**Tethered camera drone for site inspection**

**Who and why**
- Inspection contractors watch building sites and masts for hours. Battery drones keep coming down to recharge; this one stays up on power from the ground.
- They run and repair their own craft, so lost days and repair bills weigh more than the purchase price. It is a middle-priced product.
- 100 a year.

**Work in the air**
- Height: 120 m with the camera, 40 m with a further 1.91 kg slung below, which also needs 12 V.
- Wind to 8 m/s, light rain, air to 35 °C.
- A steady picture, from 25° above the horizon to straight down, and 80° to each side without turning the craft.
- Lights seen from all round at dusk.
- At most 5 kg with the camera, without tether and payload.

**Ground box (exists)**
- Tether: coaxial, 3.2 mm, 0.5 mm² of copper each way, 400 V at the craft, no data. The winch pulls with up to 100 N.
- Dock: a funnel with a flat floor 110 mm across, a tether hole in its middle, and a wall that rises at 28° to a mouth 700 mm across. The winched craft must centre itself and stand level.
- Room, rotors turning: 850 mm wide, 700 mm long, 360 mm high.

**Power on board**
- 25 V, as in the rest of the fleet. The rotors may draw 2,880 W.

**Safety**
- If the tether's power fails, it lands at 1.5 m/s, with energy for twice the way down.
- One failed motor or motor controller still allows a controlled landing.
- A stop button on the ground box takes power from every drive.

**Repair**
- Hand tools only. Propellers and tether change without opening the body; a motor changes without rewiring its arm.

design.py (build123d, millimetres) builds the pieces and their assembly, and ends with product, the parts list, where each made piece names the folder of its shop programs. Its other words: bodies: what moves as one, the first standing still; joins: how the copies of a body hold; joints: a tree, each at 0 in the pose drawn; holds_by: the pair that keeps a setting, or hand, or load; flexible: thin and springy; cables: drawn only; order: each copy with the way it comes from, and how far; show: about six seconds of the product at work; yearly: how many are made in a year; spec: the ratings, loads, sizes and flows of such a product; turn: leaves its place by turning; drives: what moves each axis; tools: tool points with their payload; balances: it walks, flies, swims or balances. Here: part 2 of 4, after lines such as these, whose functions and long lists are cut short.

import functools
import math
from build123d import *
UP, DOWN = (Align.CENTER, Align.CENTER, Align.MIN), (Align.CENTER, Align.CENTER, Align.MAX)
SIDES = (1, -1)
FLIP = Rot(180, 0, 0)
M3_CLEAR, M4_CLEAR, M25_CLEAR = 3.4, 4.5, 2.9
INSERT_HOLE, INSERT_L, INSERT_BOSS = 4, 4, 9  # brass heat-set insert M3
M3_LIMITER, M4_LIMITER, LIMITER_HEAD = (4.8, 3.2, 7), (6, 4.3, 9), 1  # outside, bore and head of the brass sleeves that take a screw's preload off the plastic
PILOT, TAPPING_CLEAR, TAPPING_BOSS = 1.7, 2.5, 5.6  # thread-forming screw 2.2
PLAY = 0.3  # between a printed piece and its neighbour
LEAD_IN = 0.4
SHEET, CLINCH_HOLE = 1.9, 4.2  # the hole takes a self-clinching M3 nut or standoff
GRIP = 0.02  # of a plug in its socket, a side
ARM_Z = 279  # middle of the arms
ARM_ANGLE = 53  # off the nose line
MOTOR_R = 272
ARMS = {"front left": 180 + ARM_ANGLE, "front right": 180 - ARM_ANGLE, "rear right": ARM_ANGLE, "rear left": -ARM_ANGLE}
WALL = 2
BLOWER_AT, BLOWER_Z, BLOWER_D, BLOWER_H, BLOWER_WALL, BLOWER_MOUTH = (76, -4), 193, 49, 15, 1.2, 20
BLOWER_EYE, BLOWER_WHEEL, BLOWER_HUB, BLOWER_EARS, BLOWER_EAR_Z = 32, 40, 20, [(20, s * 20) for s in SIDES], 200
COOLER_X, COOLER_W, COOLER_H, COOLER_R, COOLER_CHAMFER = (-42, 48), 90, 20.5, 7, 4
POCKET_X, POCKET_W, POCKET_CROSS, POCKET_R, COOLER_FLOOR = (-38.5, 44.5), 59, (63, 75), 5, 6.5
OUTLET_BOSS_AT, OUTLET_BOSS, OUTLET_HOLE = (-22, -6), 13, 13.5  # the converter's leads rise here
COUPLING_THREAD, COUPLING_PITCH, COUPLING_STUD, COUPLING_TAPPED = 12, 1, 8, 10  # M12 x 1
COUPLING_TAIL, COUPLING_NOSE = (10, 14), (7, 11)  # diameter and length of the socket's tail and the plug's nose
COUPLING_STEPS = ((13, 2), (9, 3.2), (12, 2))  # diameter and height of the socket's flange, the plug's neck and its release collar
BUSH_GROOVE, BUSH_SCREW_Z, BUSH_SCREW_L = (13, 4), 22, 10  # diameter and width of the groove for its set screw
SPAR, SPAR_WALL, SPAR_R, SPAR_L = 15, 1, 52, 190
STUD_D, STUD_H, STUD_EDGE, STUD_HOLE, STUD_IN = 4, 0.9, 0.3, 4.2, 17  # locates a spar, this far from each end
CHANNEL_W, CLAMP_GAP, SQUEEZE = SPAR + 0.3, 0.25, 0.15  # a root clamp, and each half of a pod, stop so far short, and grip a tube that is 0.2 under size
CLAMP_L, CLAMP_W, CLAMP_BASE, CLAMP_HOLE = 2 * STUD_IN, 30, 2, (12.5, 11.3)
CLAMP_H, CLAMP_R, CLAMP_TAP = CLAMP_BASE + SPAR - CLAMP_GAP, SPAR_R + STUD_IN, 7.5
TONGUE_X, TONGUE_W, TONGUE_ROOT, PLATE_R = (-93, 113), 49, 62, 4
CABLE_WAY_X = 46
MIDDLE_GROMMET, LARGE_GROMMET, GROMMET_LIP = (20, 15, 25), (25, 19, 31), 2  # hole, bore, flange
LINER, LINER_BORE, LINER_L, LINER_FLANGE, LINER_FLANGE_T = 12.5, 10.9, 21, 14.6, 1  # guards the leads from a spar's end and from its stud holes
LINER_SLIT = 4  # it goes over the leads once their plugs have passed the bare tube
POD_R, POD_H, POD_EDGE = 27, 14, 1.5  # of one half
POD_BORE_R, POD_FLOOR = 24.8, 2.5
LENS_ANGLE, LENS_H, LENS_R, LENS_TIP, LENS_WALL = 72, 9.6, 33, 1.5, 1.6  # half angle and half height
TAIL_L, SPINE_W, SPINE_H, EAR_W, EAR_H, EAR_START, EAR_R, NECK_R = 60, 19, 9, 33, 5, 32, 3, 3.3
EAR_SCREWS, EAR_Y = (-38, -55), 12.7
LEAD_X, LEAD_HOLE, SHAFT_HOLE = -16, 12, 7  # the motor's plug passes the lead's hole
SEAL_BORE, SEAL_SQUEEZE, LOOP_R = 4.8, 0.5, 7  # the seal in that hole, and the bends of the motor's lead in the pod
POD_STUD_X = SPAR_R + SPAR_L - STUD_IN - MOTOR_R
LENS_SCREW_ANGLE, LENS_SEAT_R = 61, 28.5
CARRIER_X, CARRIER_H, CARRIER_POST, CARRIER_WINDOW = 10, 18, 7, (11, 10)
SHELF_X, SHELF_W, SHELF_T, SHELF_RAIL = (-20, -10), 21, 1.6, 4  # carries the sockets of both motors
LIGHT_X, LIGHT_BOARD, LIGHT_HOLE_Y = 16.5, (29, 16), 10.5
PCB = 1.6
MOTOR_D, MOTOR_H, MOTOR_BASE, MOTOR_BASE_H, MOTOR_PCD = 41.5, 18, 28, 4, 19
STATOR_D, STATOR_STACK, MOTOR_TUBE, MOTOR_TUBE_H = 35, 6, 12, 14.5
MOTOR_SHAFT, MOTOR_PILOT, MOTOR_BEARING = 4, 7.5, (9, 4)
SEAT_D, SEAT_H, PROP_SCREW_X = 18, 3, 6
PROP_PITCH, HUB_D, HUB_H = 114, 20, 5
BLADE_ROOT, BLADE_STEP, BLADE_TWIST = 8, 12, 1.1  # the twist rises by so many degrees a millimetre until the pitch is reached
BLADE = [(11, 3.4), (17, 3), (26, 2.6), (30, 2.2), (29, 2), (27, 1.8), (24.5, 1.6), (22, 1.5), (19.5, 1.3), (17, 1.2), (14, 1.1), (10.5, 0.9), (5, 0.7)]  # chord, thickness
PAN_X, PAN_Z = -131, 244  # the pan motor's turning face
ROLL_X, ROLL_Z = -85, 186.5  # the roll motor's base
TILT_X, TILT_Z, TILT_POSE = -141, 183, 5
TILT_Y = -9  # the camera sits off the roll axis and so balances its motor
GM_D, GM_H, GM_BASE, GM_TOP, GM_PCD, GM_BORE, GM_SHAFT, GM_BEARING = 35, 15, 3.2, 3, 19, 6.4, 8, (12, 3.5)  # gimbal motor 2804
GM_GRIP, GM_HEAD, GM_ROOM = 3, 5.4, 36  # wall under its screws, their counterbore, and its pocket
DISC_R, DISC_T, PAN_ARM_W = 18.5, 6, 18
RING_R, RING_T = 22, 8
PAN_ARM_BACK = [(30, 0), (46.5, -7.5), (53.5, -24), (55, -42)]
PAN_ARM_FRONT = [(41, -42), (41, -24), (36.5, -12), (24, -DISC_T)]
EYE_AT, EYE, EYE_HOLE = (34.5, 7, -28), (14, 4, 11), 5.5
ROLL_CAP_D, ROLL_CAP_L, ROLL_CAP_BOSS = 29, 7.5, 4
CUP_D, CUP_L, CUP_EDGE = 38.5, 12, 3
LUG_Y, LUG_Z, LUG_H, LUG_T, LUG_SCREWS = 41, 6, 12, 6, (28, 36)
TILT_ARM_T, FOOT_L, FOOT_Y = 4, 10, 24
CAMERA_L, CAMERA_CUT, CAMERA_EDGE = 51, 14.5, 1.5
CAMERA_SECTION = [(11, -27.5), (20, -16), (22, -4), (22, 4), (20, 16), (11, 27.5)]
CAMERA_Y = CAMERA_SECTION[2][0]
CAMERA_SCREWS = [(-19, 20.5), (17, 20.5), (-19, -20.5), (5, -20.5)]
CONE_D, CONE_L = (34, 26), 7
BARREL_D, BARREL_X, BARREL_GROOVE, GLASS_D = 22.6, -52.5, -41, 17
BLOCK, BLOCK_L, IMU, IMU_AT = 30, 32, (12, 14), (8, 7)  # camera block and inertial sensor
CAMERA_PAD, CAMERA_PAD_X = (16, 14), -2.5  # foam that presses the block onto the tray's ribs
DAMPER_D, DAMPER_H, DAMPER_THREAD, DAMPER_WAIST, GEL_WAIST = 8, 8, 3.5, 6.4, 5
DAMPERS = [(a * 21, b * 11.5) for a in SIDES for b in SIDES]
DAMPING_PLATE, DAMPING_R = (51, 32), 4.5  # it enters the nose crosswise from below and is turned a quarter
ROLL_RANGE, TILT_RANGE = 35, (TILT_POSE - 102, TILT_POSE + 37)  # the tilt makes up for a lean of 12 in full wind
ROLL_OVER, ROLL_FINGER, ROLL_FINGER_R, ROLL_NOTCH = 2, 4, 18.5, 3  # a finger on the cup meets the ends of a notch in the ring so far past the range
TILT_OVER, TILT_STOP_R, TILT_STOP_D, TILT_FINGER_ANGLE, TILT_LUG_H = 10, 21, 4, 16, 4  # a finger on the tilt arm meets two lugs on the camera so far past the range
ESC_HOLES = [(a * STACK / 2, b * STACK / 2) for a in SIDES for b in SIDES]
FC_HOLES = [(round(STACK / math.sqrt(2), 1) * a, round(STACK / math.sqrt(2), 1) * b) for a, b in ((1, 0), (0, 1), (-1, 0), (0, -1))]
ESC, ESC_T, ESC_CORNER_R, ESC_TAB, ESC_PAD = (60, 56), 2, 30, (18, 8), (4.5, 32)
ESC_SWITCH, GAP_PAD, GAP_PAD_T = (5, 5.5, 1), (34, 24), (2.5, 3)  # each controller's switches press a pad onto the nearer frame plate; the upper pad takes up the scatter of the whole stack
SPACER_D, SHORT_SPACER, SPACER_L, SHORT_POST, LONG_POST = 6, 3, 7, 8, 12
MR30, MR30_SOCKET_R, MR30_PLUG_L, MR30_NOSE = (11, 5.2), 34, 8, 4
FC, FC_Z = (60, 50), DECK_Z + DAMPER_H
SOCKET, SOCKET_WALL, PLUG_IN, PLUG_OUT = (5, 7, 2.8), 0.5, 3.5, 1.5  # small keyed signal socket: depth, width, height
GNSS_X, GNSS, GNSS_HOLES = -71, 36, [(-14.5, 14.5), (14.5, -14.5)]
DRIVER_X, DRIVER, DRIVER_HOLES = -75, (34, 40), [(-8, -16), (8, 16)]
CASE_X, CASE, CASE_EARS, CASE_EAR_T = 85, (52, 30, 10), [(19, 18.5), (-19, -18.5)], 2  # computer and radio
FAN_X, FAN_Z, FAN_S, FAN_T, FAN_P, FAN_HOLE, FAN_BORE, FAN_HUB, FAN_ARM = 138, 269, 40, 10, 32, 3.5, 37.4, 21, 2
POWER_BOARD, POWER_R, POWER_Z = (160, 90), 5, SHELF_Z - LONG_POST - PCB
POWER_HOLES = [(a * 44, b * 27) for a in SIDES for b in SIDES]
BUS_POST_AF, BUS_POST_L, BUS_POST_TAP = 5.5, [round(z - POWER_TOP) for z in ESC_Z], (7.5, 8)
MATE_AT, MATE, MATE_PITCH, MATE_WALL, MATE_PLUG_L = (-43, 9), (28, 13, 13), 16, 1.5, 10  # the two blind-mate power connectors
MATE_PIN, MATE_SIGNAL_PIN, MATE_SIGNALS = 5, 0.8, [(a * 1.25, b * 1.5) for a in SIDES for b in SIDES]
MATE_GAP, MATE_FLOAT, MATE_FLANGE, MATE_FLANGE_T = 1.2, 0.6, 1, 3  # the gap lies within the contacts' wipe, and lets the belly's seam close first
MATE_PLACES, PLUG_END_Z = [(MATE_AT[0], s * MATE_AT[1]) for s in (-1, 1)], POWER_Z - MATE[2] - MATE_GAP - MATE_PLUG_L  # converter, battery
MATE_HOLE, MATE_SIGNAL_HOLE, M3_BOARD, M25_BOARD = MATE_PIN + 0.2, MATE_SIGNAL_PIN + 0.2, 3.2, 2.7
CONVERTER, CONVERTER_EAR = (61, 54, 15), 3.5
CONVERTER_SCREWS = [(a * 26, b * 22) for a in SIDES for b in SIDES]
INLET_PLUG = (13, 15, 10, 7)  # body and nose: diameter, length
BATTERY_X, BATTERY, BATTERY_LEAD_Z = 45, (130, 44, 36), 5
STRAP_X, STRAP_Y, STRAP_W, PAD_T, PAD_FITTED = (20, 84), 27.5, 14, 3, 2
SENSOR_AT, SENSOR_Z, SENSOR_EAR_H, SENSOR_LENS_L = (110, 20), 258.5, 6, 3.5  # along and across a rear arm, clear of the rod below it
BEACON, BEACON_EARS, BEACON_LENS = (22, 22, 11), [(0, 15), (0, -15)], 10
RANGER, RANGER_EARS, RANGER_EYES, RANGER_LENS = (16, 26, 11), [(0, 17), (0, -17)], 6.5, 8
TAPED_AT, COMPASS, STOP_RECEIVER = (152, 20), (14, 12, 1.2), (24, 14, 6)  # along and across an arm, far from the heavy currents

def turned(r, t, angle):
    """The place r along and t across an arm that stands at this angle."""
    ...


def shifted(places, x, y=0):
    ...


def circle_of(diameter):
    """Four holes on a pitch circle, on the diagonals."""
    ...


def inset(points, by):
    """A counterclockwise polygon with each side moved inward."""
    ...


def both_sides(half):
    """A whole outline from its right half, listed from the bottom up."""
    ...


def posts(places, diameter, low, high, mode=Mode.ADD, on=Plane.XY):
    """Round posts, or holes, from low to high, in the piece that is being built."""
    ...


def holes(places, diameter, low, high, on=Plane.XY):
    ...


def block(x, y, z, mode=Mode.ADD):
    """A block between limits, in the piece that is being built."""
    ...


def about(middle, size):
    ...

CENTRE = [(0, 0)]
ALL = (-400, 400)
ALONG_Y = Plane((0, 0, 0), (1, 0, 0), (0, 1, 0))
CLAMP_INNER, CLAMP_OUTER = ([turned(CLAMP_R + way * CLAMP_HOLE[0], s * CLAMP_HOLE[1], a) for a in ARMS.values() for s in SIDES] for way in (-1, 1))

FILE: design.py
# ---------------------------------------------------------------- frame
def plate_outline():
    side, end = CLAMP_W / 2 + 1, CLAMP_R + CLAMP_L / 2 + 1
    lobe = [(TONGUE_ROOT, TONGUE_W / 2), *[turned(r, t, ARM_ANGLE) for r, t in ((CLAMP_R - 8, -side), (end, -side), (end, side), (SPAR_R, side))]]
    half = [(TONGUE_X[1], TONGUE_W / 2), *lobe, *[(-x, y) for x, y in reversed(lobe)], (TONGUE_X[0], TONGUE_W / 2)]
    with BuildSketch() as outline:
        Polygon(*half, *[(x, -y) for x, y in reversed(half)], align=None)
        fillet(outline.vertices(), PLATE_R)
        with Locations((CASE_X, 0)):
            RectangleRounded(CASE[0] - 12, CASE[1] - 8, PLATE_R, mode=Mode.SUBTRACT)
        with Locations((DRIVER_X, 0)):
            RectangleRounded(20, 16, PLATE_R, mode=Mode.SUBTRACT)
    return outline.sketch


CABLE_WAYS, SUPPLY_WAYS = [(s * CABLE_WAY_X, 0) for s in SIDES], [(0, s * ESC_PAD[1]) for s in SIDES]
CASE_HOLES, DRIVER_POSTS, GNSS_POSTS = shifted(CASE_EARS, CASE_X), shifted(DRIVER_HOLES, DRIVER_X), shifted(GNSS_HOLES, GNSS_X)


def make_lower_plate():
    outline = plate_outline()
    with BuildPart() as plate:
        extrude(outline, SHEET)
        holes(CABLE_WAYS, LARGE_GROMMET[0], 0, SHEET)
        holes(SUPPLY_WAYS, MIDDLE_GROMMET[0], 0, SHEET)
        holes(CLAMP_INNER + CLAMP_OUTER, M3_CLEAR, 0, SHEET)
        holes(ESC_HOLES + POWER_HOLES + DRIVER_POSTS + CASE_HOLES, CLINCH_HOLE, 0, SHEET)
    return plate.part


def make_upper_plate():
    outline = plate_outline()
    with BuildPart() as plate:
        extrude(outline, SHEET)
        with BuildSketch():
            with GridLocations(0, 2 * ESC_PAD[1] + 6, 1, 2):
                SlotOverall(30, 14)
        extrude(amount=SHEET, mode=Mode.SUBTRACT)
        holes(CABLE_WAYS, LARGE_GROMMET[0], 0, SHEET)
        holes(CLAMP_INNER + CLAMP_OUTER, M3_CLEAR, 0, SHEET)
        holes(FC_HOLES + GNSS_POSTS + CASE_HOLES, CLINCH_HOLE, 0, SHEET)
    return plate.part


CLAMP_HOLES = [(a * CLAMP_HOLE[0], b * CLAMP_HOLE[1]) for a in SIDES for b in SIDES]


def stud(place):
    """A chamfered stud that enters a hole of the spar, in the piece that is being built."""
    with Locations(place):
        Cylinder(STUD_D / 2, STUD_H - STUD_EDGE, align=UP)
        with Locations((0, 0, STUD_H)):
            Cone(STUD_D / 2, STUD_D / 2 - STUD_EDGE, STUD_EDGE, align=DOWN)


def clamp_outline():
    with BuildSketch() as outline:
        RectangleRounded(CLAMP_L, CLAMP_W, EAR_R)
    return outline.sketch


def make_root_clamp():
    """A saddle a little lower than its spar, so that the upper plate squeezes the tube."""
    outline = clamp_outline()
    with BuildPart() as clamp:
        extrude(outline, CLAMP_H)
        block(ALL, about(0, CHANNEL_W), (CLAMP_BASE, CLAMP_H), Mode.SUBTRACT)
        chamfer([e for e in clamp.edges().group_by(Axis.Z)[-1] if abs(e.center().Y) < CHANNEL_W / 2 + 0.01], LEAD_IN)
        stud(Pos(0, 0, CLAMP_BASE))
        holes(CLAMP_HOLES, 2.5, 0, CLAMP_H)
        holes(CLAMP_HOLES, 3, 0, CLAMP_TAP)
        holes(CLAMP_HOLES, 3, CLAMP_H - CLAMP_TAP, CLAMP_H)
    return clamp.part


def make_spar():
    with BuildPart() as spar:
        block((0, SPAR_L), about(0, SPAR), about(0, SPAR))
        block((0, SPAR_L), about(0, SPAR - 2 * SPAR_WALL), about(0, SPAR - 2 * SPAR_WALL), Mode.SUBTRACT)
        holes([(STUD_IN, 0), (SPAR_L - STUD_IN, 0)], STUD_HOLE, -SPAR, SPAR)
    return spar.part


def make_spar_liner():
    """z = 0 is the spar's end."""
    with BuildPart() as liner:
        Box(LINER, LINER, LINER_L, align=DOWN)
        chamfer(liner.edges().group_by(Axis.Z)[0], LEAD_IN / 2)
        Box(LINER_FLANGE, LINER_FLANGE, LINER_FLANGE_T, align=UP)
        with BuildSketch(Plane.XY.offset(LINER_FLANGE_T)):
            RectangleRounded(LINER_BORE, LINER_BORE, 1)
        extrude(amount=-LINER_L - LINER_FLANGE_T, mode=Mode.SUBTRACT)
        fillet(liner.faces().sort_by(Axis.Z)[-1].inner_wires()[0].edges(), 2 * LEAD_IN)
        with Locations(Rot(0, 0, 45)):
            Box(SPAR, LINER_SLIT, 3 * LINER_L, align=(Align.MIN, Align.CENTER, Align.CENTER), mode=Mode.SUBTRACT)
    return liner.part


# ---------------------------------------------------------------- motor pod
EAR_CLEAR = [(EAR_SCREWS[0], EAR_Y), (EAR_SCREWS[1], -EAR_Y)]
EAR_TAPPED = [(x, -y) for x, y in EAR_CLEAR]


def mount_outline(ears=True):
    with BuildSketch() as outline:
        Circle(POD_R)
        with Locations((-TAIL_L / 2, 0)):
            Rectangle(TAIL_L, SPINE_W)
        if ears:
            with Locations((-(TAIL_L + EAR_START) / 2, 0)):
                RectangleRounded(TAIL_L - EAR_START, EAR_W, EAR_R)
        fillet([v for v in outline.vertices() if abs(abs(v.Y) - SPINE_W / 2) < 0.01 and v.X > 1 - TAIL_L], NECK_R)
    return outline.sketch


def make_motor_mount():
    """Half a pod: two, face to face, clamp the spar's end. The origin is on the motor's axis in the arm's middle plane."""
    eared, spine = mount_outline(), mount_outline(False)
    with BuildPart() as mount:
        posts(CENTRE, 2 * POD_R, SQUEEZE, POD_H)
        chamfer(mount.edges().group_by(Axis.Z)[-1], POD_EDGE)
        for outline, height in ((eared, EAR_H), (spine, SPINE_H)):
            with BuildSketch(Plane.XY.offset(SQUEEZE)):
                add(outline)
                Circle(POD_R, mode=Mode.SUBTRACT)
            extrude(amount=height - SQUEEZE)
        holes(CENTRE, 2 * POD_BORE_R, 0, POD_H - POD_FLOOR)
        with BuildSketch():  # the lens's window
            Polygon((0, 0), turned(2 * POD_R, 0, -LENS_ANGLE), (2 * POD_R, 0), turned(2 * POD_R, 0, LENS_ANGLE), align=None)
        extrude(amount=LENS_H, mode=Mode.SUBTRACT)
        block((-TAIL_L, 0), about(0, CHANNEL_W), (0, SPAR / 2), Mode.SUBTRACT)
        with BuildSketch(Plane.YZ):  # leads the spar in
            lip = CHANNEL_W / 2 + LEAD_IN + SQUEEZE
            Polygon((-lip, 0), (lip, 0), (lip - 1, 1), (1 - lip, 1), align=None)
        extrude(amount=-TAIL_L, mode=Mode.SUBTRACT)
        stud(Pos(POD_STUD_X, 0, SPAR / 2) * FLIP)
        holes(circle_of(MOTOR_PCD) + EAR_CLEAR, M3_CLEAR, 0, POD_H)
        holes(EAR_TAPPED, 3, 0, POD_H)
        holes(CENTRE, SHAFT_HOLE, 0, POD_H)
        holes([(LEAD_X, 0)], LEAD_HOLE, 0, POD_H)
    return mount.part


LENS_SCREW_PLANES = [Plane.YZ.rotated((0, 0, s * LENS_SCREW_ANGLE)) for s in SIDES]


def make_lens():
    height, span, seat = LENS_H - PLAY, LENS_ANGLE - 1, POD_BORE_R - 0.1
    outer = [(seat, -height), (POD_R, -height), (LENS_R, -LENS_TIP), (LENS_R, LENS_TIP), (POD_R, height), (seat, height)]
    inner = [(seat - 1, -height + LENS_WALL), *inset(outer, LENS_WALL)[1:-1], (seat - 1, height - LENS_WALL)]
    with BuildPart() as lens:
        with BuildSketch(Plane.XZ.rotated((0, 0, -span))) as profile:
            Polygon(*outer, align=None)
            fillet(profile.vertices().group_by(Axis.X)[-1], 4)
        revolve(axis=Axis.Z, revolution_arc=2 * span)
        with BuildSketch(Plane.XZ.rotated((0, 0, 9 - LENS_SCREW_ANGLE))):
            Polygon(*inner, align=None)
        revolve(axis=Axis.Z, revolution_arc=2 * (LENS_SCREW_ANGLE - 9), mode=Mode.SUBTRACT)
        for plane in LENS_SCREW_PLANES:
            holes(CENTRE, TAPPING_CLEAR, seat - 1, LENS_R, plane)
            holes(CENTRE, 4.8, LENS_SEAT_R, LENS_R + 1, plane)
    return lens.part


def make_light_carrier():
    """Its two posts stand behind the rims of the pod, which so holds lens and board."""
    reach, height = POD_BORE_R - 0.1, POD_H - POD_FLOOR - PLAY
    bosses = [(s * LIGHT_HOLE_Y, 0) for s in SIDES]
    with BuildPart() as carrier:
        with BuildSketch():
            with Locations(*[Rot(0, 0, s * LENS_SCREW_ANGLE) * Pos(reach - 3, 0) for s in SIDES]):
                Rectangle(9, CARRIER_POST)
            Circle(reach, mode=Mode.INTERSECT)
        extrude(amount=height, both=True)
        block(about(CARRIER_X, WALL), about(0, 2 * reach - 12), about(0, CARRIER_H))
        block((SHELF_X[0], CARRIER_X), about(0, SHELF_W), about(0, SHELF_T))
        block((SHELF_X[1], CARRIER_X - WALL / 2), about(0, SHELF_W - 2 * SHELF_RAIL), about(0, SHELF_T), Mode.SUBTRACT)
        block(about(CARRIER_X, 2 * WALL), about(0, CARRIER_WINDOW[0]), about(0, CARRIER_WINDOW[1]), Mode.SUBTRACT)
        posts(bosses, TAPPING_BOSS, CARRIER_X, LIGHT_X, on=Plane.YZ)
        holes(bosses, PILOT, CARRIER_X, LIGHT_X, Plane.YZ)
        for plane in LENS_SCREW_PLANES:
            holes(CENTRE, PILOT, reach - 7, reach + 1, plane)
    return carrier.part


def make_light_board():
    with BuildPart() as board:
        with BuildSketch():
            RectangleRounded(*LIGHT_BOARD, 2)
        extrude(amount=PCB)
        holes([(s * LIGHT_HOLE_Y, 0) for s in SIDES], M25_BOARD, 0, PCB)
    return board.part


POWER_PINS = [(x + t * MATE_PITCH / 2, y) for x, y in MATE_PLACES for t in SIDES]  # plus, then minus
SIGNAL_PINS = [pin for place in MATE_PLACES for pin in shifted(MATE_SIGNALS, *place)]
ESC_PADS = [(t * ESC_PAD[0], s * ESC_PAD[1]) for s in (-1, 1) for t in SIDES]


def make_power_board():
    with BuildPart() as board:
        with BuildSketch():
            RectangleRounded(*POWER_BOARD, POWER_R)
        extrude(amount=PCB)
        holes(POWER_HOLES + ESC_PADS, M3_BOARD, 0, PCB)
        holes(POWER_PINS, MATE_HOLE, 0, PCB)
        holes(SIGNAL_PINS, MATE_SIGNAL_HOLE, 0, PCB)
    return board.part


# ---------------------------------------------------------------- gimbal
GM_HOLES = circle_of(GM_PCD)
RING_X = about(ROLL_X + GM_GRIP - RING_T / 2 - PAN_X, RING_T)  # from the pan axis
ROLL_FACE_X, TILT_MOTOR_Y = ROLL_X - GM_H, TILT_Y + CAMERA_Y + GM_H


def make_damping_plate():
    with BuildPart() as plate:
        with BuildSketch():
            RectangleRounded(*DAMPING_PLATE, DAMPING_R)
            with Locations((GM_D / 2 + 8, 0)):
                SlotOverall(16, 8, mode=Mode.SUBTRACT)  # way for the pan motor's lead
        extrude(amount=GM_GRIP)
        holes(CENTRE, GM_SHAFT, 0, GM_GRIP)
        fillet(plate.faces().sort_by(Axis.Z)[-1].inner_wires()[0].edges(), 2)
        holes(GM_HOLES, M25_CLEAR, 0, GM_GRIP)
        holes(DAMPERS, M3_CLEAR, 0, GM_GRIP)
    return plate.part


def make_pan_arm():
    """The origin is the middle of the pan motor's turning face."""
    axis = [(0, ROLL_Z - PAN_Z)]
    with BuildPart() as arm:
        with BuildSketch(Plane.XZ):
            with BuildLine():
                Polyline(PAN_ARM_FRONT[-1], (0, -DISC_T), (0, 0), PAN_ARM_BACK[0])
                ThreePointArc(*PAN_ARM_BACK[:3])
                Polyline(*PAN_ARM_BACK[2:], *PAN_ARM_FRONT[:2])
                ThreePointArc(*PAN_ARM_FRONT[1:])
            make_face()
        extrude(amount=PAN_ARM_W / 2, both=True)
        fillet([e for e in arm.edges().filter_by(Plane.XZ) if e.center().X > 1], 1.5)
        with Locations((0, 0, -DISC_T)):
            Cone(DISC_R - 4, DISC_R, DISC_T, align=UP)
        posts(axis, 2 * RING_R, *RING_X, on=Plane.YZ)
        posts(axis, TAPPING_BOSS + 1, RING_X[1], RING_X[1] + ROLL_CAP_BOSS, on=Plane.YZ)
        block(*[about(m, s) for m, s in zip(EYE_AT, EYE)])  # eye for the leads of the tilt link
        holes([(EYE_AT[0], -EYE_AT[2])], EYE_HOLE, 0, PAN_ARM_W, ALONG_Y)
        holes(axis, GM_ROOM, RING_X[0] - 1, ROLL_X - PAN_X, Plane.YZ)
        holes(shifted(GM_HOLES, *axis[0]), M25_CLEAR, RING_X[0], RING_X[1] + 1, Plane.YZ)
        holes(axis, PILOT, ROLL_X - PAN_X + 1, RING_X[1] + ROLL_CAP_BOSS, Plane.YZ)
        block((RING_X[0] - 1, ROLL_X - PAN_X), about(0, 4), (axis[0][1], EYE_AT[2] - 2), Mode.SUBTRACT)  # way for the roll motor's lead
        with BuildSketch(Plane.YZ.offset(RING_X[0])):  # notch for the roll stop
            swing = ROLL_RANGE + ROLL_OVER + math.degrees(math.atan2(ROLL_FINGER / 2, ROLL_FINGER_R))
            Polygon(*shifted([(0, 0), *[turned(2 * RING_R, 0, -s * swing) for s in SIDES]], *axis[0]), align=None)
        extrude(amount=ROLL_NOTCH, mode=Mode.SUBTRACT)
        holes(CENTRE, GM_SHAFT, -DISC_T, 0)
        holes(GM_HOLES, M25_CLEAR, -DISC_T, 0)
        holes(GM_HOLES, GM_HEAD, -DISC_T, -GM_GRIP)
    return arm.part


def make_roll_cap():
    """Covers the roll motor's screws; open at z = 0."""
    with BuildPart() as cap:
        posts(CENTRE, ROLL_CAP_D, 0, ROLL_CAP_L)
        fillet(cap.edges().group_by(Axis.Z)[-1], 1.5)
        holes(CENTRE, ROLL_CAP_D - 2 * WALL, 0, ROLL_CAP_L - WALL)
        posts(CENTRE, 9, ROLL_CAP_BOSS, ROLL_CAP_L)
        holes(CENTRE, TAPPING_CLEAR, 0, ROLL_CAP_L)
        holes(CENTRE, 4.8, ROLL_CAP_BOSS + 1.5, ROLL_CAP_L)
    return cap.part


def make_roll_bracket():
    """A cup over the roll motor's bell, with a lug for the tilt arm. The origin is the middle of the bell's face."""
    front = -GM_GRIP
    with BuildPart() as bracket:
        posts(CENTRE, CUP_D, front, front + CUP_L, on=Plane.YZ)
        chamfer(bracket.edges().group_by(Axis.X)[0], CUP_EDGE)
        block((front, front + LUG_T), (0, LUG_Y), about(LUG_Z, LUG_H + 3))
        block((front - 1, front), (FOOT_Y, LUG_Y), about(LUG_Z, LUG_H + 3))  # two lips that clock the tilt arm
        block((front - 1, front), (FOOT_Y, LUG_Y), about(LUG_Z, LUG_H + PLAY), Mode.SUBTRACT)
        block((front + LUG_T, PAN_X + RING_X[0] + ROLL_NOTCH - 2 * PLAY - ROLL_FACE_X), (ROLL_FINGER_R, RING_R), about(0, ROLL_FINGER))  # the roll stop's finger
        holes(CENTRE, GM_ROOM - 0.4, 0, CUP_L, Plane.YZ)
        holes(GM_HOLES, M25_CLEAR, front, 0, Plane.YZ)
        holes([(y, LUG_Z) for y in LUG_SCREWS], M3_CLEAR, front, LUG_T, Plane.YZ)
    return bracket.part


def make_tilt_arm():
    """The origin is where the tilt axis crosses the craft's middle plane."""
    foot_x, foot_z, inner = ROLL_FACE_X - GM_GRIP - TILT_X, ROLL_Z + LUG_Z - TILT_Z, TILT_MOTOR_Y
    with BuildPart() as arm:
        with BuildSketch(Plane.XZ.offset(-inner)):
            Circle(DISC_R)
            Polygon((0, -DISC_R / 2), (foot_x - FOOT_L, foot_z - LUG_H / 2), (foot_x - FOOT_L, foot_z + LUG_H / 2), (0, DISC_R / 2), align=None)
        extrude(amount=-TILT_ARM_T)
        block((foot_x - FOOT_L, foot_x), (FOOT_Y, LUG_Y), about(foot_z, LUG_H))
        posts([turned(TILT_STOP_R, 0, -TILT_FINGER_ANGLE)], TILT_STOP_D, inner - GM_H + 1, inner, on=ALONG_Y)  # the tilt stop's finger
        holes([(y, foot_z) for y in LUG_SCREWS], INSERT_HOLE, foot_x - INSERT_L - 1.5, foot_x, Plane.YZ)
        holes(CENTRE, GM_SHAFT, inner, LUG_Y, ALONG_Y)
        holes(GM_HOLES, M25_CLEAR, inner, LUG_Y, ALONG_Y)
        holes(GM_HOLES, GM_HEAD, inner + GM_GRIP, LUG_Y, ALONG_Y)
    return arm.part


def camera_body(by):
    """The camera's twelve-sided body, with each face moved inward."""
    half, low = CAMERA_L / 2, CAMERA_SECTION[0][1]
    side = [(-half, low - 5), (half - CAMERA_CUT - 5, low - 5), (half, low + CAMERA_CUT), (half, 5 - low), (-half, 5 - low)]
    with BuildPart() as body:
        with BuildSketch(Plane.YZ):
            Polygon(*inset(both_sides(CAMERA_SECTION), by), align=None)
        extrude(amount=half - by, both=True)
        if not by:
            chamfer(body.edges().filter_by(Plane.YZ), CAMERA_EDGE)
        with BuildSketch(Plane.XZ):
            Polygon(*inset(side, by), align=None)
        extrude(amount=CAMERA_L, both=True, mode=Mode.INTERSECT)
    return body.part


BLOCK_X = (WALL + PLAY / 2 - CAMERA_L / 2, WALL + PLAY / 2 - CAMERA_L / 2 + BLOCK_L)
CAMERA_PLACES = [(x, -z) for x, z in CAMERA_SCREWS]  # as seen along +y
TILT_TOUCH = 2 * math.degrees(math.asin(TILT_STOP_D / 2 / TILT_STOP_R))  # from a lug to the finger that it meets
TILT_LUGS = [turned(TILT_STOP_R, 0, TILT_POSE - TILT_FINGER_ANGLE - end - s * (TILT_OVER + TILT_TOUCH)) for s, end in zip((-1, 1), TILT_RANGE)]


@functools.cache
def camera_housing():
    skin, inside = camera_body(0), camera_body(WALL)
    with BuildPart() as room:
        add(inside)
        holes(CAMERA_PLACES, TAPPING_BOSS + 1.6, -CAMERA_Y, CAMERA_Y, ALONG_Y)
        holes(CENTRE, GM_PCD + 8, CAMERA_Y - GM_GRIP, CAMERA_Y, ALONG_Y)
        block((BLOCK_X[1] + PLAY / 2, BLOCK_X[1] + WALL), ALL, ALL, Mode.SUBTRACT)  # ribs that cradle the camera block
        block(about(-14, 1.6), ALL, ALL, Mode.SUBTRACT)
        block(about(CAMERA_PAD_X, CAMERA_PAD[0] + 2), (-CAMERA_Y, -BLOCK / 2 - PAD_FITTED), about(0, CAMERA_PAD[1] + 2), Mode.SUBTRACT)  # seat for the pad
        block((BLOCK_X[0], BLOCK_X[1] + PLAY / 2), (-BLOCK / 2 - PLAY, BLOCK / 2), about(0, BLOCK + PLAY))
        block((BLOCK_X[1], BLOCK_X[1] + 2 * WALL), about(0, BLOCK - 6), about(0, BLOCK - 6))
        block((BLOCK_X[1], BLOCK_X[1] + 2 * WALL), (0, CAMERA_Y - GM_GRIP), about(0, 4))  # way for the inertial sensor's lead
    with BuildPart() as housing:
        add(skin)
        with Locations(Location((-CAMERA_L / 2, 0, 0), (0, -90, 0))):
            Cone(CONE_D[0] / 2, CONE_D[1] / 2, CONE_L, align=UP)
        posts(CENTRE, GM_D - 5, CAMERA_Y - GM_GRIP, CAMERA_Y, on=ALONG_Y)  # seat for the tilt motor
        posts(TILT_LUGS, TILT_STOP_D, CAMERA_SECTION[0][0], CAMERA_Y + TILT_LUG_H, on=ALONG_Y)
        add(room.part, mode=Mode.SUBTRACT)
        holes(CENTRE, BARREL_D + PLAY, BARREL_X, BLOCK_X[0] + 1, Plane.YZ)
    return housing.part


def make_camera_tray():
    housing = camera_housing()
    with BuildPart() as tray:
        add(housing)
        split(bisect_by=ALONG_Y, keep=Keep.TOP)
        holes(CENTRE, GM_SHAFT, BLOCK / 2, CAMERA_Y, ALONG_Y)
        holes(GM_HOLES, M25_CLEAR, BLOCK / 2 + 1, CAMERA_Y, ALONG_Y)
        holes(GM_HOLES, GM_HEAD, 0, CAMERA_Y - GM_GRIP, ALONG_Y)
        holes(CAMERA_PLACES, TAPPING_CLEAR, 0, CAMERA_Y, ALONG_Y)
        holes(CAMERA_PLACES, 4.8, GM_GRIP, CAMERA_Y, ALONG_Y)
    return tray.part


def make_camera_lid():
    housing = camera_housing()
    with BuildPart() as lid:
        add(housing)
        split(bisect_by=ALONG_Y, keep=Keep.BOTTOM)
        holes(CAMERA_PLACES, PILOT, -8, 0, ALONG_Y)
    return lid.part


def make_camera_pad():
    with BuildPart() as pad:
        with BuildSketch():
            RectangleRounded(*CAMERA_PAD, 2)
        extrude(amount=PAD_T)
    return pad.part


# ---------------------------------------------------------------- bought: motors, propellers, fans
def bearing_tube(diameter, height, bearing, low):
    """The tube on a motor's base, with a seat for a bearing at each end."""
    posts(CENTRE, diameter, 0, height)
    holes(CENTRE, bearing[0] - 1.5, 0, height)
    holes(CENTRE, bearing[0], 0, low + bearing[1])
    holes(CENTRE, bearing[0], height - bearing[1], height)

def wound_stator(diameter, bore, middle, stack, coils):
    """Twelve teeth with their coils."""
    root, tip = bore / 2 + 1.5, diameter / 2
    with BuildPart() as stator:
        with BuildSketch(Plane.XY.offset(middle)):
            Circle(tip)
            Circle(tip - 1, mode=Mode.SUBTRACT)
            with PolarLocations(tip, 12, 15):
                Rectangle(4, 1.2, mode=Mode.SUBTRACT)
            Circle(root + 1)
            with PolarLocations((root + tip) / 2 - 0.25, 12):
                Rectangle(tip - root - 0.5, 2)
            Circle(bore / 2, mode=Mode.SUBTRACT)
        extrude(amount=stack / 2, both=True)
        with BuildSketch(Plane.XY.offset(middle)):
            with PolarLocations(0, 12):
                Polygon(turned(root + 1.3, 0, -13), turned(tip - 1.3, 0, -11), turned(tip - 1.3, 0, 11), turned(root + 1.3, 0, 13), align=None)
        extrude(amount=coils / 2, both=True)
    return stator.part


def magnet_ring(diameter, stator, low, high, middle, stack):
    """A bell's steel ring with fourteen magnets, in the piece that is being built."""
    posts(CENTRE, diameter, low, high)
    holes(CENTRE, diameter - 2, low, high)
    with Locations((0, 0, middle)), PolarLocations((diameter + stator) / 4 - 0.2, 14):
        Box((diameter - stator) / 2 - 1, stator * 0.17, stack + 1)


def ball_bearing(bore, outside, width):
    with BuildPart() as bearing:
        posts(CENTRE, outside, 0, width)
        holes(CENTRE, bore + 0.1, 0, width)
        with BuildSketch(Plane.XY, Plane.XY.offset(width - 0.3)):  # shields
            Circle(outside / 2 - 0.6)
            Circle(bore / 2 + 0.6, mode=Mode.SUBTRACT)
        extrude(amount=0.3, mode=Mode.SUBTRACT)
    return bearing.part


STATOR_Z, COIL_H = 9.5, 9.8


def make_motor_base():
    with BuildPart() as base:
        with BuildSketch():
            Circle(MOTOR_BASE / 2)
            with PolarLocations(MOTOR_BASE / 2 + 1, 4):
                Circle(5, mode=Mode.SUBTRACT)
        extrude(amount=MOTOR_BASE_H)
        bearing_tube(MOTOR_TUBE, MOTOR_TUBE_H, MOTOR_BEARING, 1)
        holes(circle_of(MOTOR_PCD), 3, 0, MOTOR_BASE_H)
    return base.part


def make_motor_stator():
    return wound_stator(STATOR_D, MOTOR_TUBE, STATOR_Z, STATOR_STACK, COIL_H)


def make_motor_bearing():
    return ball_bearing(MOTOR_SHAFT, *MOTOR_BEARING)


def make_motor_bell():
    rim, under = MOTOR_D / 2, MOTOR_H - SEAT_H
    with BuildPart() as bell:
        magnet_ring(MOTOR_D, STATOR_D, MOTOR_BASE_H + 0.3, under - 1, STATOR_Z, STATOR_STACK)
        with BuildSketch(Plane.XZ):
            Polygon((0, under), (rim - 3, under), (rim - 1, under - 1), (rim, under - 1), (rim - 1.5, under + 0.8), (SEAT_D / 2, MOTOR_H - 1.2), (SEAT_D / 2, MOTOR_H), (0, MOTOR_H), align=None)
        revolve(axis=Axis.Z)
        with BuildSketch(Plane.XY.offset(under - 0.5)):  # air windows between six spokes
            with PolarLocations(SEAT_D / 2 + 5, 6):
                RectangleRounded(7, 9, 2.5)
        extrude(amount=SEAT_H, mode=Mode.SUBTRACT)
        posts(CENTRE, MOTOR_SHAFT, 0.3, MOTOR_H + MOTOR_PILOT)
        chamfer(bell.edges().group_by(Axis.Z)[-1], LEAD_IN)
        posts(CENTRE, MOTOR_SHAFT + 1.5, 0.3, 0.9)  # circlip
        holes([(s * PROP_SCREW_X, 0) for s in SIDES], 3, under, MOTOR_H)
    return bell.part


def propeller(hand):
    """Blows downward when it turns counterclockwise (1) or clockwise (-1) as seen from above; the origin is the middle of its hub."""
    with BuildPart() as blade:
        for k, (chord, thick) in enumerate(BLADE):
            radius = BLADE_ROOT + k * BLADE_STEP
            angle = min(math.degrees(math.atan(PROP_PITCH / (2 * math.pi * radius))), BLADE_TWIST * (radius - BLADE_ROOT))
            with BuildSketch(Plane.YZ.offset(radius)):
                with BuildLine():
                    ends = [turned(s * chord / 2, 0, hand * angle) for s in SIDES]
                    for bulge in (0.65, -0.35):
                        ThreePointArc(ends[0], turned(0, bulge * thick, hand * angle), ends[1])
                make_face()
        loft()
    with BuildPart() as rotor:
        Cylinder(HUB_D / 2, HUB_H)
        with PolarLocations(0, 2):
            add(blade.part)
        holes(CENTRE, MOTOR_SHAFT + 0.1, -HUB_H, HUB_H)
        holes([(0, s * PROP_SCREW_X) for s in SIDES], 3.2, -HUB_H, HUB_H)
    return rotor.part


def make_propeller_ccw():
    return propeller(1)


def make_propeller_cw():
    return propeller(-1)


GM_STATOR, GM_TUBE_H, GM_MIDDLE = 28, 11.5, 7.6


def make_gimbal_motor_base():
    with BuildPart() as base:
        posts(CENTRE, GM_D, 0, GM_BASE)
        chamfer(base.edges().group_by(Axis.Z)[0], LEAD_IN)
        bearing_tube(GM_BEARING[0] + 2, GM_TUBE_H, GM_BEARING, 1)
        holes(GM_HOLES, 2.5, 0, GM_BASE)
    return base.part


def make_gimbal_motor_stator():
    return wound_stator(GM_STATOR, GM_BEARING[0] + 2, GM_MIDDLE, 4, 7.2)


def make_gimbal_motor_bearing():
    return ball_bearing(GM_SHAFT, *GM_BEARING)


def make_gimbal_motor_bell():
    with BuildPart() as bell:
        magnet_ring(GM_D, GM_STATOR, GM_BASE + 0.4, GM_H - GM_TOP, GM_MIDDLE, 4)
        posts(CENTRE, GM_D, GM_H - GM_TOP, GM_H)
        chamfer(bell.edges().group_by(Axis.Z)[-1], LEAD_IN)
        posts(CENTRE, GM_SHAFT, 0.3, GM_H)
        posts(CENTRE, GM_SHAFT + 1.5, 0.3, 0.9)  # the angle sensor's ring magnet
        holes(CENTRE, GM_BORE, 0, GM_H)
        holes(GM_HOLES, 2.5, GM_H - GM_TOP, GM_H)
    return bell.part


def make_fan_frame():
    with BuildPart() as frame:
        with BuildSketch():
            RectangleRounded(FAN_S, FAN_S, 2.5)
            Circle(FAN_BORE / 2, mode=Mode.SUBTRACT)
            with GridLocations(FAN_P, FAN_P, 2, 2):
                Circle(FAN_HOLE / 2, mode=Mode.SUBTRACT)
        extrude(amount=FAN_T)
        with BuildSketch():
            Circle(FAN_HUB / 2)
            with PolarLocations((FAN_HUB + FAN_BORE) / 4, 3):
                Rectangle((FAN_BORE - FAN_HUB) / 2 + 1, 3)
        extrude(amount=FAN_ARM)
    return frame.part


def make_fan_rotor():
    low, high = FAN_ARM + 0.4, FAN_T - 0.5
    with BuildPart() as rotor:
        with PolarLocations(0, 7), Locations(Location(((FAN_HUB + FAN_BORE) / 4 - 1, 0, (low + high) / 2), (45, 0, 0))):
            Box((FAN_BORE - FAN_HUB) / 2 + 2, 7.5, 0.8)
        posts(CENTRE, FAN_BORE - 1, low, high, Mode.INTERSECT)
        posts(CENTRE, FAN_HUB, low, high)
    return rotor.part


def make_blower_case():
    """Draws from below, and blows toward -x."""
    rim, mouth = BLOWER_D / 2, COOLER_X[1] + WALL + 0.1 - BLOWER_AT[0]
    with BuildPart() as case:
        with BuildSketch(Plane.XY.offset(BLOWER_EAR_Z - BLOWER_Z)):
            for ear in BLOWER_EARS:
                SlotCenterPoint([v / 2 for v in ear], ear, 7)
        extrude(amount=CASE_EAR_T)
        for wall, mode in ((0, Mode.ADD), (BLOWER_WALL, Mode.SUBTRACT)):
            posts(CENTRE, BLOWER_D - 2 * wall, wall, BLOWER_H - wall, mode)
            block((mouth, 0), (rim - BLOWER_MOUTH + wall, rim - wall - 0.2), (wall, BLOWER_H - wall), mode)
        holes(CENTRE, BLOWER_EYE, 0, BLOWER_WALL)
        holes(BLOWER_EARS, TAPPING_CLEAR, 0, BLOWER_H)
    return case.part


def make_blower_wheel():
    low, high = BLOWER_WALL + 0.6, BLOWER_H - BLOWER_WALL - 0.4
    with BuildPart() as wheel:
        with Locations((0, 0, low)), PolarLocations((BLOWER_WHEEL + BLOWER_EYE) / 4 - 0.2, 24), Locations(Rot(0, 0, 25)):
            Box((BLOWER_WHEEL - BLOWER_EYE) / 2, 0.6, high - low, align=UP)
        posts(CENTRE, BLOWER_WHEEL, high - 1, high)
        posts(CENTRE, BLOWER_HUB, low + 1, high)
    return wheel.part


# ---------------------------------------------------------------- bought: electrics
MOUTH = PCB + SOCKET[2] / 2  # of a socket, above its board's underside
FC_SOCKET_Y, DRIVER_SOCKET_Y, CASE_SOCKET_Y, CASE_SOCKET_X, CASE_MOUTH = (-15, -5, 5, 15), (-12, -4, 4, 12), 9, 5, 5
# Each module's sockets: the middle of the mouth, and the angle at which it faces
ESC_SOCKETS = [(-ESC[0] / 2, 0, ESC_T + SOCKET[2] / 2, 180)]
FC_SOCKETS = [(-FC[0] / 2, y, MOUTH, 180) for y in FC_SOCKET_Y] + [(FC[0] / 2, y, MOUTH, 0) for y in FC_SOCKET_Y[1:]]
GNSS_SOCKETS = [(GNSS / 2, FC_SOCKET_Y[3] - 2, MOUTH, 0)]
DRIVER_SOCKETS = [(-DRIVER[0] / 2, y, MOUTH, 180) for y in DRIVER_SOCKET_Y] + [(DRIVER[0] / 2, y, MOUTH, 0) for y in FC_SOCKET_Y[1:3]]
COMPUTER_SOCKETS = ([(-CASE[0] / 2, k * CASE_SOCKET_Y, CASE_MOUTH, 180) for k in (-1, 0, 1)] + [(CASE[0] / 2, k * CASE_SOCKET_Y, CASE_MOUTH, 0) for k in (0, 1)]
                    + [(CASE_SOCKET_X, s * CASE[1] / 2, CASE_MOUTH, s * 90) for s in SIDES])
RADIO_SOCKETS = [(-CASE[0] / 2, CASE_SOCKET_Y, CASE_MOUTH + 2, 180), (CASE[0] / 2, 0, CASE_MOUTH, 0)]


def mouths(places):
    return [Pos(x, y, z) * Rot(0, 0, angle) for x, y, z, angle in places]


@functools.cache
def plug_nose(grip=0):
    """Keyed by its two upper corners; it lies behind the mouth at x = 0."""
    with BuildPart() as nose:
        block((-PLUG_IN, 0), about(0, SOCKET[1] - 2 * SOCKET_WALL + 2 * grip), about(0, SOCKET[2] - 2 * SOCKET_WALL))
        chamfer(nose.edges().filter_by(Axis.X).group_by(Axis.Z)[-1], 0.7)
    return nose.part


def sockets(places):
    """Small keyed sockets, in the piece that is being built."""
    with Locations(*mouths(places)):
        Box(*SOCKET, align=(Align.MAX, Align.CENTER, Align.CENTER))
        add(plug_nose(), mode=Mode.SUBTRACT)


def make_signal_plug():
    nose = plug_nose(GRIP)
    with BuildPart() as plug:
        block((0, PLUG_OUT), about(0, SOCKET[1]), about(0, SOCKET[2] - 0.2))
        add(nose)
    return plug.part


def make_outlet_socket():
    with BuildPart() as outlet:
        sockets([(0, 0, 0, 0)])
    return outlet.part


def chips(places, size, z):
    with Locations(*[(x, y, z) for x, y in places]):
        Box(*size, align=UP)


def make_speed_controller():
    """Its 24 switches lie on the underside, and its two supply terminals on the tab, plus toward +x."""
    with BuildPart() as esc:
        with BuildSketch():
            Rectangle(*ESC)
            for s in SIDES:
                Rectangle(2 * ESC_CORNER_R, 2 * ESC[0], rotation=s * ARM_ANGLE, mode=Mode.INTERSECT)
            with Locations((0, -ESC[1] / 2)):
                RectangleRounded(ESC_TAB[0], 2 * ESC_TAB[1], 2)
        extrude(amount=ESC_T)
        with PolarLocations(0, 2), Locations(*[Rot(0, 0, s * ARM_ANGLE) * Pos(MR30_SOCKET_R - 4, 0, ESC_T / 2) for s in SIDES]):
            Box(8, *MR30)  # MR30 sockets
            with Locations((2, 0, 0)):
                Box(MR30_NOSE, MR30[0] - 2, MR30[1] - 2, mode=Mode.SUBTRACT)
        with GridLocations(ESC_SWITCH[0] + 0.5, ESC_SWITCH[1] + 0.5, 6, 4):
            Box(*ESC_SWITCH, align=DOWN)
        chips([(a * 6, b * 6) for a in SIDES for b in SIDES], (6, 6, 1), ESC_T)
        sockets(ESC_SOCKETS)
        holes(ESC_HOLES + ESC_PADS[:2], M3_BOARD, 0, ESC_T)
    return esc.part


def slab(length, width, thickness):
    with BuildPart() as part:
        Box(length, width, thickness, align=UP)
    return part.part


def bus_post(length, tapped):
    """A hexagon standoff, with its flats across x."""
    with BuildPart() as post:
        with BuildSketch():
            RegularPolygon(BUS_POST_AF / 2, 6, major_radius=False, rotation=30)
        extrude(amount=length)
        holes(CENTRE, 3, 0, tapped)
        holes(CENTRE, 3, length - tapped, length)
    return post.part


def make_motor_plug():
    """MR30: x = 0 is the socket's mouth."""
    with BuildPart() as plug:
        block((0, MR30_PLUG_L), about(0, MR30[0]), about(0, MR30[1]))
        chamfer(plug.edges().filter_by(Axis.X), 1)
        block((-MR30_NOSE, 0), about(0, MR30[0] - 2), about(0, MR30[1] - 2 + 2 * GRIP))
    return plug.part


def make_pod_socket():
    """MR30: x = 0 is its mouth."""
    with BuildPart() as socket:
        block((SHELF_X[0] - SHELF_X[1], 0), about(0, MR30[0]), about(0, MR30[1]))
        chamfer(socket.edges().filter_by(Axis.X), 0.5)
        block((-MR30_NOSE, 0), about(0, MR30[0] - 2), about(0, MR30[1] - 2), Mode.SUBTRACT)
    return socket.part


def make_flight_controller():
    with BuildPart() as fc:
        with BuildSketch():
            RectangleRounded(*FC, 3)
        extrude(amount=PCB)
        chips(CENTRE, (22, 22, 6), PCB)  # can over gyros and barometer
        chips([(a * 16, b * 15) for a in SIDES for b in SIDES], (7, 7, 1.2), PCB)
        sockets(FC_SOCKETS)
        holes(FC_HOLES, M3_BOARD, 0, PCB)
    return fc.part


def make_satellite_receiver():
    with BuildPart() as gnss:
        with BuildSketch():
            RectangleRounded(GNSS, GNSS, 3)
        extrude(amount=PCB)
        chips(CENTRE, (22, 22, 5), PCB)  # ceramic patch
        sockets(GNSS_SOCKETS)
        holes(GNSS_HOLES, M3_BOARD, 0, PCB)
    return gnss.part


def make_gimbal_controller():
    with BuildPart() as driver:
        with BuildSketch():
            RectangleRounded(*DRIVER, 3)
        extrude(amount=PCB)
        chips([(0, y) for y in (-9, 0, 9)], (9, 5, 1.2), PCB)
        sockets(DRIVER_SOCKETS)
        holes(DRIVER_HOLES, M3_BOARD, 0, PCB)
    return driver.part


def eared_case(size, ears, z, thick, hole):
    """A small case with two screw ears at height z, in the piece that is being built."""
    Box(*size, align=UP)
    for x, y in ears:
        block(about(x, 7), (0, y), (z, z + thick))
    posts(ears, 7, z, z + thick)
    holes(ears, hole, z, z + thick)


def make_computer():
    with BuildPart() as computer:
        eared_case(CASE, CASE_EARS, 0, CASE_EAR_T, M3_BOARD)
        with Locations((0, 0, CASE[2])), GridLocations(0, 3.5, 1, 7):
            Box(CASE[0] - 8, 2, 5, mode=Mode.SUBTRACT)  # cooling fins
        sockets(COMPUTER_SOCKETS)
    return computer.part


def make_radio():
    with BuildPart() as radio:
        eared_case(CASE, CASE_EARS, 0, CASE_EAR_T, M3_BOARD)
        chips(CENTRE, (CASE[0] - 10, CASE[1] - 8, 1.5), CASE[2])  # screening can
        sockets(RADIO_SOCKETS)
    return radio.part


def make_compass():
    with BuildPart() as compass:
        Box(*COMPASS, align=UP)
        chips(CENTRE, (4, 4, 1), COMPASS[2])
    return compass.part


def make_beacon_camera():
    with BuildPart() as beacon:
        eared_case(BEACON, BEACON_EARS, SENSOR_EAR_H, CASE_EAR_T, TAPPING_CLEAR)
        posts(CENTRE, BEACON_LENS, -SENSOR_LENS_L, 0)
    return beacon.part


def make_rangefinder():
    with BuildPart() as ranger:
        eared_case(RANGER, RANGER_EARS, SENSOR_EAR_H, CASE_EAR_T, TAPPING_CLEAR)
        posts([(0, s * RANGER_EYES) for s in SIDES], RANGER_LENS, -SENSOR_LENS_L, 0)
    return ranger.part


def make_converter():
    """Hangs by its base plate, whose face is z = 0."""
    with BuildPart() as converter:
        with BuildSketch():
            RectangleRounded(*CONVERTER[:2], 3)
        extrude(amount=-CONVERTER[2])
        with Locations(*[(x + math.copysign(1, x), y + math.copysign(1, y), -CONVERTER_EAR) for x, y in CONVERTER_SCREWS]):
            Box(10, 10, CONVERTER[2], align=DOWN, mode=Mode.SUBTRACT)
        holes(CONVERTER_SCREWS, M3_BOARD, -CONVERTER_EAR, 0)
        posts([OUTLET_BOSS_AT], OUTLET_BOSS, 0, COOLER_FLOOR)  # its output leads are potted in here
        inlet = (-CONVERTER[2], INLET_PLUG[3] - CONVERTER[2])
        holes(CENTRE, INLET_PLUG[2], *inlet)
        block(about(INLET_PLUG[2] / 2, 2), about(0, 2), inlet, Mode.SUBTRACT)  # keyway
    return converter.part


def make_inlet_plug():
    body, length, nose, reach = INLET_PLUG
    with BuildPart() as plug:
        posts(CENTRE, body, -length, 0)
        chamfer(plug.edges().group_by(Axis.Z)[0], 3)
        posts(CENTRE, nose + 2 * GRIP, 0, reach)
        block(about(nose / 2, 1.8), about(0, 1.8), (0, reach))
    return plug.part


def make_tether_socket():
    """z = 0 is the shoulder of its flange."""
    (flange, thick), (nose, reach) = COUPLING_STEPS[0], COUPLING_NOSE
    with BuildPart() as socket:
        posts(CENTRE, flange, -thick, 0)
        block(ALL, about(0, flange - 2), ALL, Mode.INTERSECT)  # spanner flats
        posts(CENTRE, COUPLING_THREAD, 0, COUPLING_STUD)
        posts(CENTRE, COUPLING_TAIL[0], 0, COUPLING_TAIL[1])
        holes(CENTRE, nose, -thick, reach - thick)
        block(about(nose / 2, 1.4), about(0, 1.4), (-thick, reach - thick), Mode.SUBTRACT)  # keyway
    return socket.part


def make_tether_plug():
    """z = 0 is the socket's face. Its latch holds against a pull on the tether, and lets go when the collar is pulled."""
    (neck, neck_h), (collar, collar_h), (nose, reach) = *COUPLING_STEPS[1:], COUPLING_NOSE
    with BuildPart() as plug:
        posts(CENTRE, nose + 2 * GRIP, 0, reach)
        chamfer(plug.edges().group_by(Axis.Z)[-1], LEAD_IN)
        block(about(nose / 2, 1.2), about(0, 1.2), (0, reach - 1))
        posts(CENTRE, neck, -neck_h, 0)
        posts(CENTRE, collar, -neck_h - collar_h, -neck_h)
    return plug.part


def mate_outline(by):
    """The keyed outline of a power connector."""
    with BuildSketch() as outline:
        Rectangle(MATE[0] - 2 * by, MATE[1] - 2 * by)
        chamfer(outline.vertices().group_by(Axis.X)[0], 3 - by / 2)
    return outline.sketch


def make_power_socket():
    """Hangs under the board, whose underside is z = 0."""
    shell, mouth = mate_outline(0), mate_outline(MATE_WALL)
    with BuildPart() as socket:
        extrude(shell, -MATE[2])
        extrude(mouth.moved(Pos(0, 0, -4)), -MATE[2], mode=Mode.SUBTRACT)
        chamfer(socket.faces().sort_by(Axis.Z)[0].inner_wires()[0].edges(), 2 * LEAD_IN)
        posts([(s * MATE_PITCH / 2, 0) for s in SIDES], MATE_PIN, 0, PCB + 1)
        posts(MATE_SIGNALS, MATE_SIGNAL_PIN, 0, PCB + 1)
    return socket.part


def make_power_plug():
    """Stands on its flange."""
    flange, shell, nose = mate_outline(-MATE_FLANGE), mate_outline(0), mate_outline(MATE_WALL - GRIP)
    with BuildPart() as plug:
        extrude(flange, MATE_FLANGE_T)
        extrude(shell, MATE_PLUG_L)
        extrude(nose, MATE_PLUG_L + MATE[2] - 4.5)
        chamfer(plug.edges().group_by(Axis.Z)[-1], 2 * LEAD_IN)
    return plug.part


SWITCH_THREAD, SWITCH_THREAD_L, SWITCH_DEPTH, SWITCH_TAB, SWITCH_HEAD, SWITCH_HEAD_H, SWITCH_BUTTON, SWITCH_STROKE, SWITCH_NUT = 12, 12, 18, (2.5, 5), 14, 1.5, 9, 1.5, (14, 3)
M8_THREAD, M8_TAIL, M8_CUPS, M8_FLANGE, M8_FACE, M8_MATE, M8_CORE, M8_DEEP, M8_NUT = 10, 12, 3, 13, 3, 8, 5.4, 7, (12, 2.5)


def make_arming_switch():
    """z = 0 is the panel's front."""
    with BuildPart() as body:
        posts(CENTRE, SWITCH_HEAD, 0, SWITCH_HEAD_H)
        chamfer(body.edges().group_by(Axis.Z)[-1], 2 * LEAD_IN)
        posts(CENTRE, SWITCH_THREAD, -SWITCH_THREAD_L, 0)
        posts(CENTRE, SWITCH_THREAD - 2, -SWITCH_DEPTH, 0)
        chips([(s * SWITCH_TAB[0], 0) for s in SIDES], (0.5, 2.2, SWITCH_TAB[1]), -SWITCH_DEPTH - SWITCH_TAB[1])
        holes(CENTRE, SWITCH_BUTTON + 0.2, -1.1 - SWITCH_STROKE, SWITCH_HEAD_H)
    return body.part


def make_arming_button():
    with BuildPart() as button:
        posts(CENTRE, SWITCH_BUTTON, -1, SWITCH_HEAD_H + 0.3)
        fillet(button.edges().group_by(Axis.Z)[-1], 0.25)
    return button.part


def make_payload_socket():
    """z = 0 is the panel's front."""
    pins = circle_of(3.5)
    with BuildPart() as socket:
        posts(CENTRE, M8_FLANGE, 0, M8_FACE)
        chamfer(socket.edges().group_by(Axis.Z)[-1], LEAD_IN)
        posts(CENTRE, M8_THREAD, -M8_TAIL, 0)
        holes(CENTRE, M8_MATE, M8_FACE - M8_DEEP, M8_FACE)
        posts(CENTRE, M8_CORE, M8_FACE - M8_DEEP, M8_FACE - 0.5)
        holes(pins, 1, M8_FACE - M8_DEEP, M8_FACE)
        posts(pins, 1.4, -M8_TAIL - M8_CUPS, -M8_TAIL)
    return socket.part


def panel_nut(thread, across, thick):
    """Behind the hull's wall."""
    with BuildPart() as nut:
        with BuildSketch(Plane.XY.offset(-WALL)):
            RegularPolygon(across / 2, 6, major_radius=False)
            Circle(thread / 2, mode=Mode.SUBTRACT)
        extrude(amount=-thick)
    return nut.part


def make_battery():
    with BuildPart() as battery:
        Box(*BATTERY, align=UP)
        fillet(battery.edges().filter_by(Axis.X), 2)
    return battery.part


def make_camera_block():
    with BuildPart() as camera:
        block(BLOCK_X, about(0, BLOCK), about(0, BLOCK))
        posts(CENTRE, BARREL_D, BARREL_X, BLOCK_X[0], on=Plane.YZ)
        chamfer(camera.edges().group_by(Axis.X)[0], 0.8)
        with BuildSketch(Plane.YZ.offset(BARREL_GROOVE)):
            Circle(BARREL_D)
            Circle(BARREL_D / 2 - 0.6, mode=Mode.SUBTRACT)
        extrude(amount=0.5, both=True, mode=Mode.SUBTRACT)
        holes(CENTRE, GLASS_D - 1, BARREL_X, BARREL_X + 1, Plane.YZ)  # retaining ring
        holes(CENTRE, GLASS_D, BARREL_X + 1, BARREL_X + 3, Plane.YZ)
    return camera.part


def make_camera_glass():
    with BuildPart() as glass:
        posts(CENTRE, GLASS_D, BARREL_X + 1, BARREL_X + 3, on=Plane.YZ)
    return glass.part


def make_inertial_sensor():
    with BuildPart() as imu:
        Box(IMU[1], IMU[0], 1.2, align=UP)
        chips(CENTRE, (6, 7, 2), 1.2)
    return imu.part


# ---------------------------------------------------------------- bought: fasteners
def screw(d, length, head, height, top, key):
    """Head on z = 0, shank downward; the head narrows to the diameter top."""
    with BuildPart() as part:
        with BuildSketch(Plane.XZ):
            with BuildLine():
                rim = height - (head - top) / 2 if top > 0.8 * head else 0.15 * height
                Polyline((top / 2, height), (0, height), (0, -length), (0.38 * d, -length), (d / 2, 0.12 * d - length), (d / 2, 0), (head / 2, 0), (head / 2, rim))
                RadiusArc((head / 2, rim), (top / 2, height), -0.6 * head)
            make_face()
        revolve(axis=Axis.Z)
        with BuildSketch(Plane.XY.offset(height)):
            if key:
                RegularPolygon(key / 2, 6, major_radius=False)
            else:
                Rectangle(0.5 * head, 0.6)
                Rectangle(0.6, 0.5 * head)
        extrude(amount=-0.55 * height, mode=Mode.SUBTRACT)
    return part.part


@functools.cache
def button_screw(d, length):
    """ISO 7380."""
    return screw(d, length, *{3: (5.7, 1.65, 2.5, 2), 2.5: (4.7, 1.4, 2, 1.5)}[d])


@functools.cache
def cap_screw(d, length):
    """ISO 4762."""
    return screw(d, length, *{3: (5.5, 3, 5, 2.5), 4: (7, 4, 6.3, 3)}[d])


@functools.cache
def tapping_screw(length):
    return screw(2.2, length, 4.2, 1.83, 2.8, None)


def make_set_screw():
    """ISO 4026 M3."""
    with BuildPart() as part:
        posts(CENTRE, 3, -BUSH_SCREW_L, 0)
        chamfer(part.edges().group_by(Axis.Z)[0], 0.36)
        with BuildSketch():
            RegularPolygon(0.75, 6, major_radius=False)
        extrude(amount=-2, mode=Mode.SUBTRACT)
    return part.part


def sleeve(outside, bore, low, high):
    with BuildPart() as part:
        posts(CENTRE, outside, low, high)
        holes(CENTRE, bore, low, high)
    return part.part


def make_insert():
    return sleeve(INSERT_HOLE, 3, -INSERT_L, 0)


def limiter(outside, bore, head, length):
    """z = 0 is the top of its head, on which the screw bears."""
    with BuildPart() as part:
        posts(CENTRE, outside, -length, 0)
        posts(CENTRE, head, -LIMITER_HEAD, 0)
        holes(CENTRE, bore, -length, 0)
    return part.part


def spacer(length):
    return sleeve(SPACER_D, M3_BOARD, 0, length)


def make_lead_seal():
    """Slit to its bore, so that it goes over the motor's wires."""
    return sleeve(LEAD_HOLE + 2 * SEAL_SQUEEZE, SEAL_BORE, -POD_FLOOR, 0)


def make_short_standoff():
    return sleeve(CLINCH_HOLE, 3, 0, SHORT_POST)


def make_long_standoff():
    return sleeve(CLINCH_HOLE, 3, 0, LONG_POST)


def make_clinch_nut():
    with BuildPart() as nut:
        posts(CENTRE, 6.3, 0, 1.5)
        posts(CENTRE, CLINCH_HOLE, -0.9, 0)
        holes(CENTRE, 3, -0.9, 1.5)
    return nut.part


def grommet(hole, bore, flange):
    """For a 2 mm panel, whose middle is z = 0."""
    with BuildPart() as ring:
        with Locations(*[(0, 0, s * (2 + GROMMET_LIP) / 2) for s in SIDES]):
            Cylinder(flange / 2, GROMMET_LIP)
        fillet(ring.edges(), 0.4 * GROMMET_LIP)
        Cylinder(hole / 2, 2)
        Cylinder(bore / 2, 2 + 2 * GROMMET_LIP, mode=Mode.SUBTRACT)
    return ring.part


def damper(waist):
    with BuildPart() as mount:
        posts(CENTRE, DAMPER_D, 0, DAMPER_H)
        with Locations((0, 0, DAMPER_H / 2)):
            Torus(waist / 2 + 2.8, 2.8, mode=Mode.SUBTRACT)
        posts(CENTRE, 3, -DAMPER_THREAD, 0)
        holes(CENTRE, 3, DAMPER_H - DAMPER_THREAD - 0.5, DAMPER_H)
    return mount.part


# ---------------------------------------------------------------- places
def standing(places, z, frame=Location()):
    return [frame * Pos(x, y, z) for x, y in places]


def hanging(places, z, frame=Location()):
    return [frame * Pos(x, y, z) * FLIP for x, y in places]


ARM_FRAMES = [Rot(0, 0, a) * Pos(0, 0, ARM_Z) for a in ARMS.values()]
PODS = [frame * Pos(MOTOR_R, 0, 0) for frame in ARM_FRAMES]
MOUNTS = [pod * turn for pod in PODS for turn in (Location(), FLIP)]  # the upper, then the lower of each arm
MOTOR_FRAMES = [mount * Pos(0, 0, POD_H) for mount in MOUNTS]
HUB_Z = POD_H + MOTOR_H + HUB_H / 2
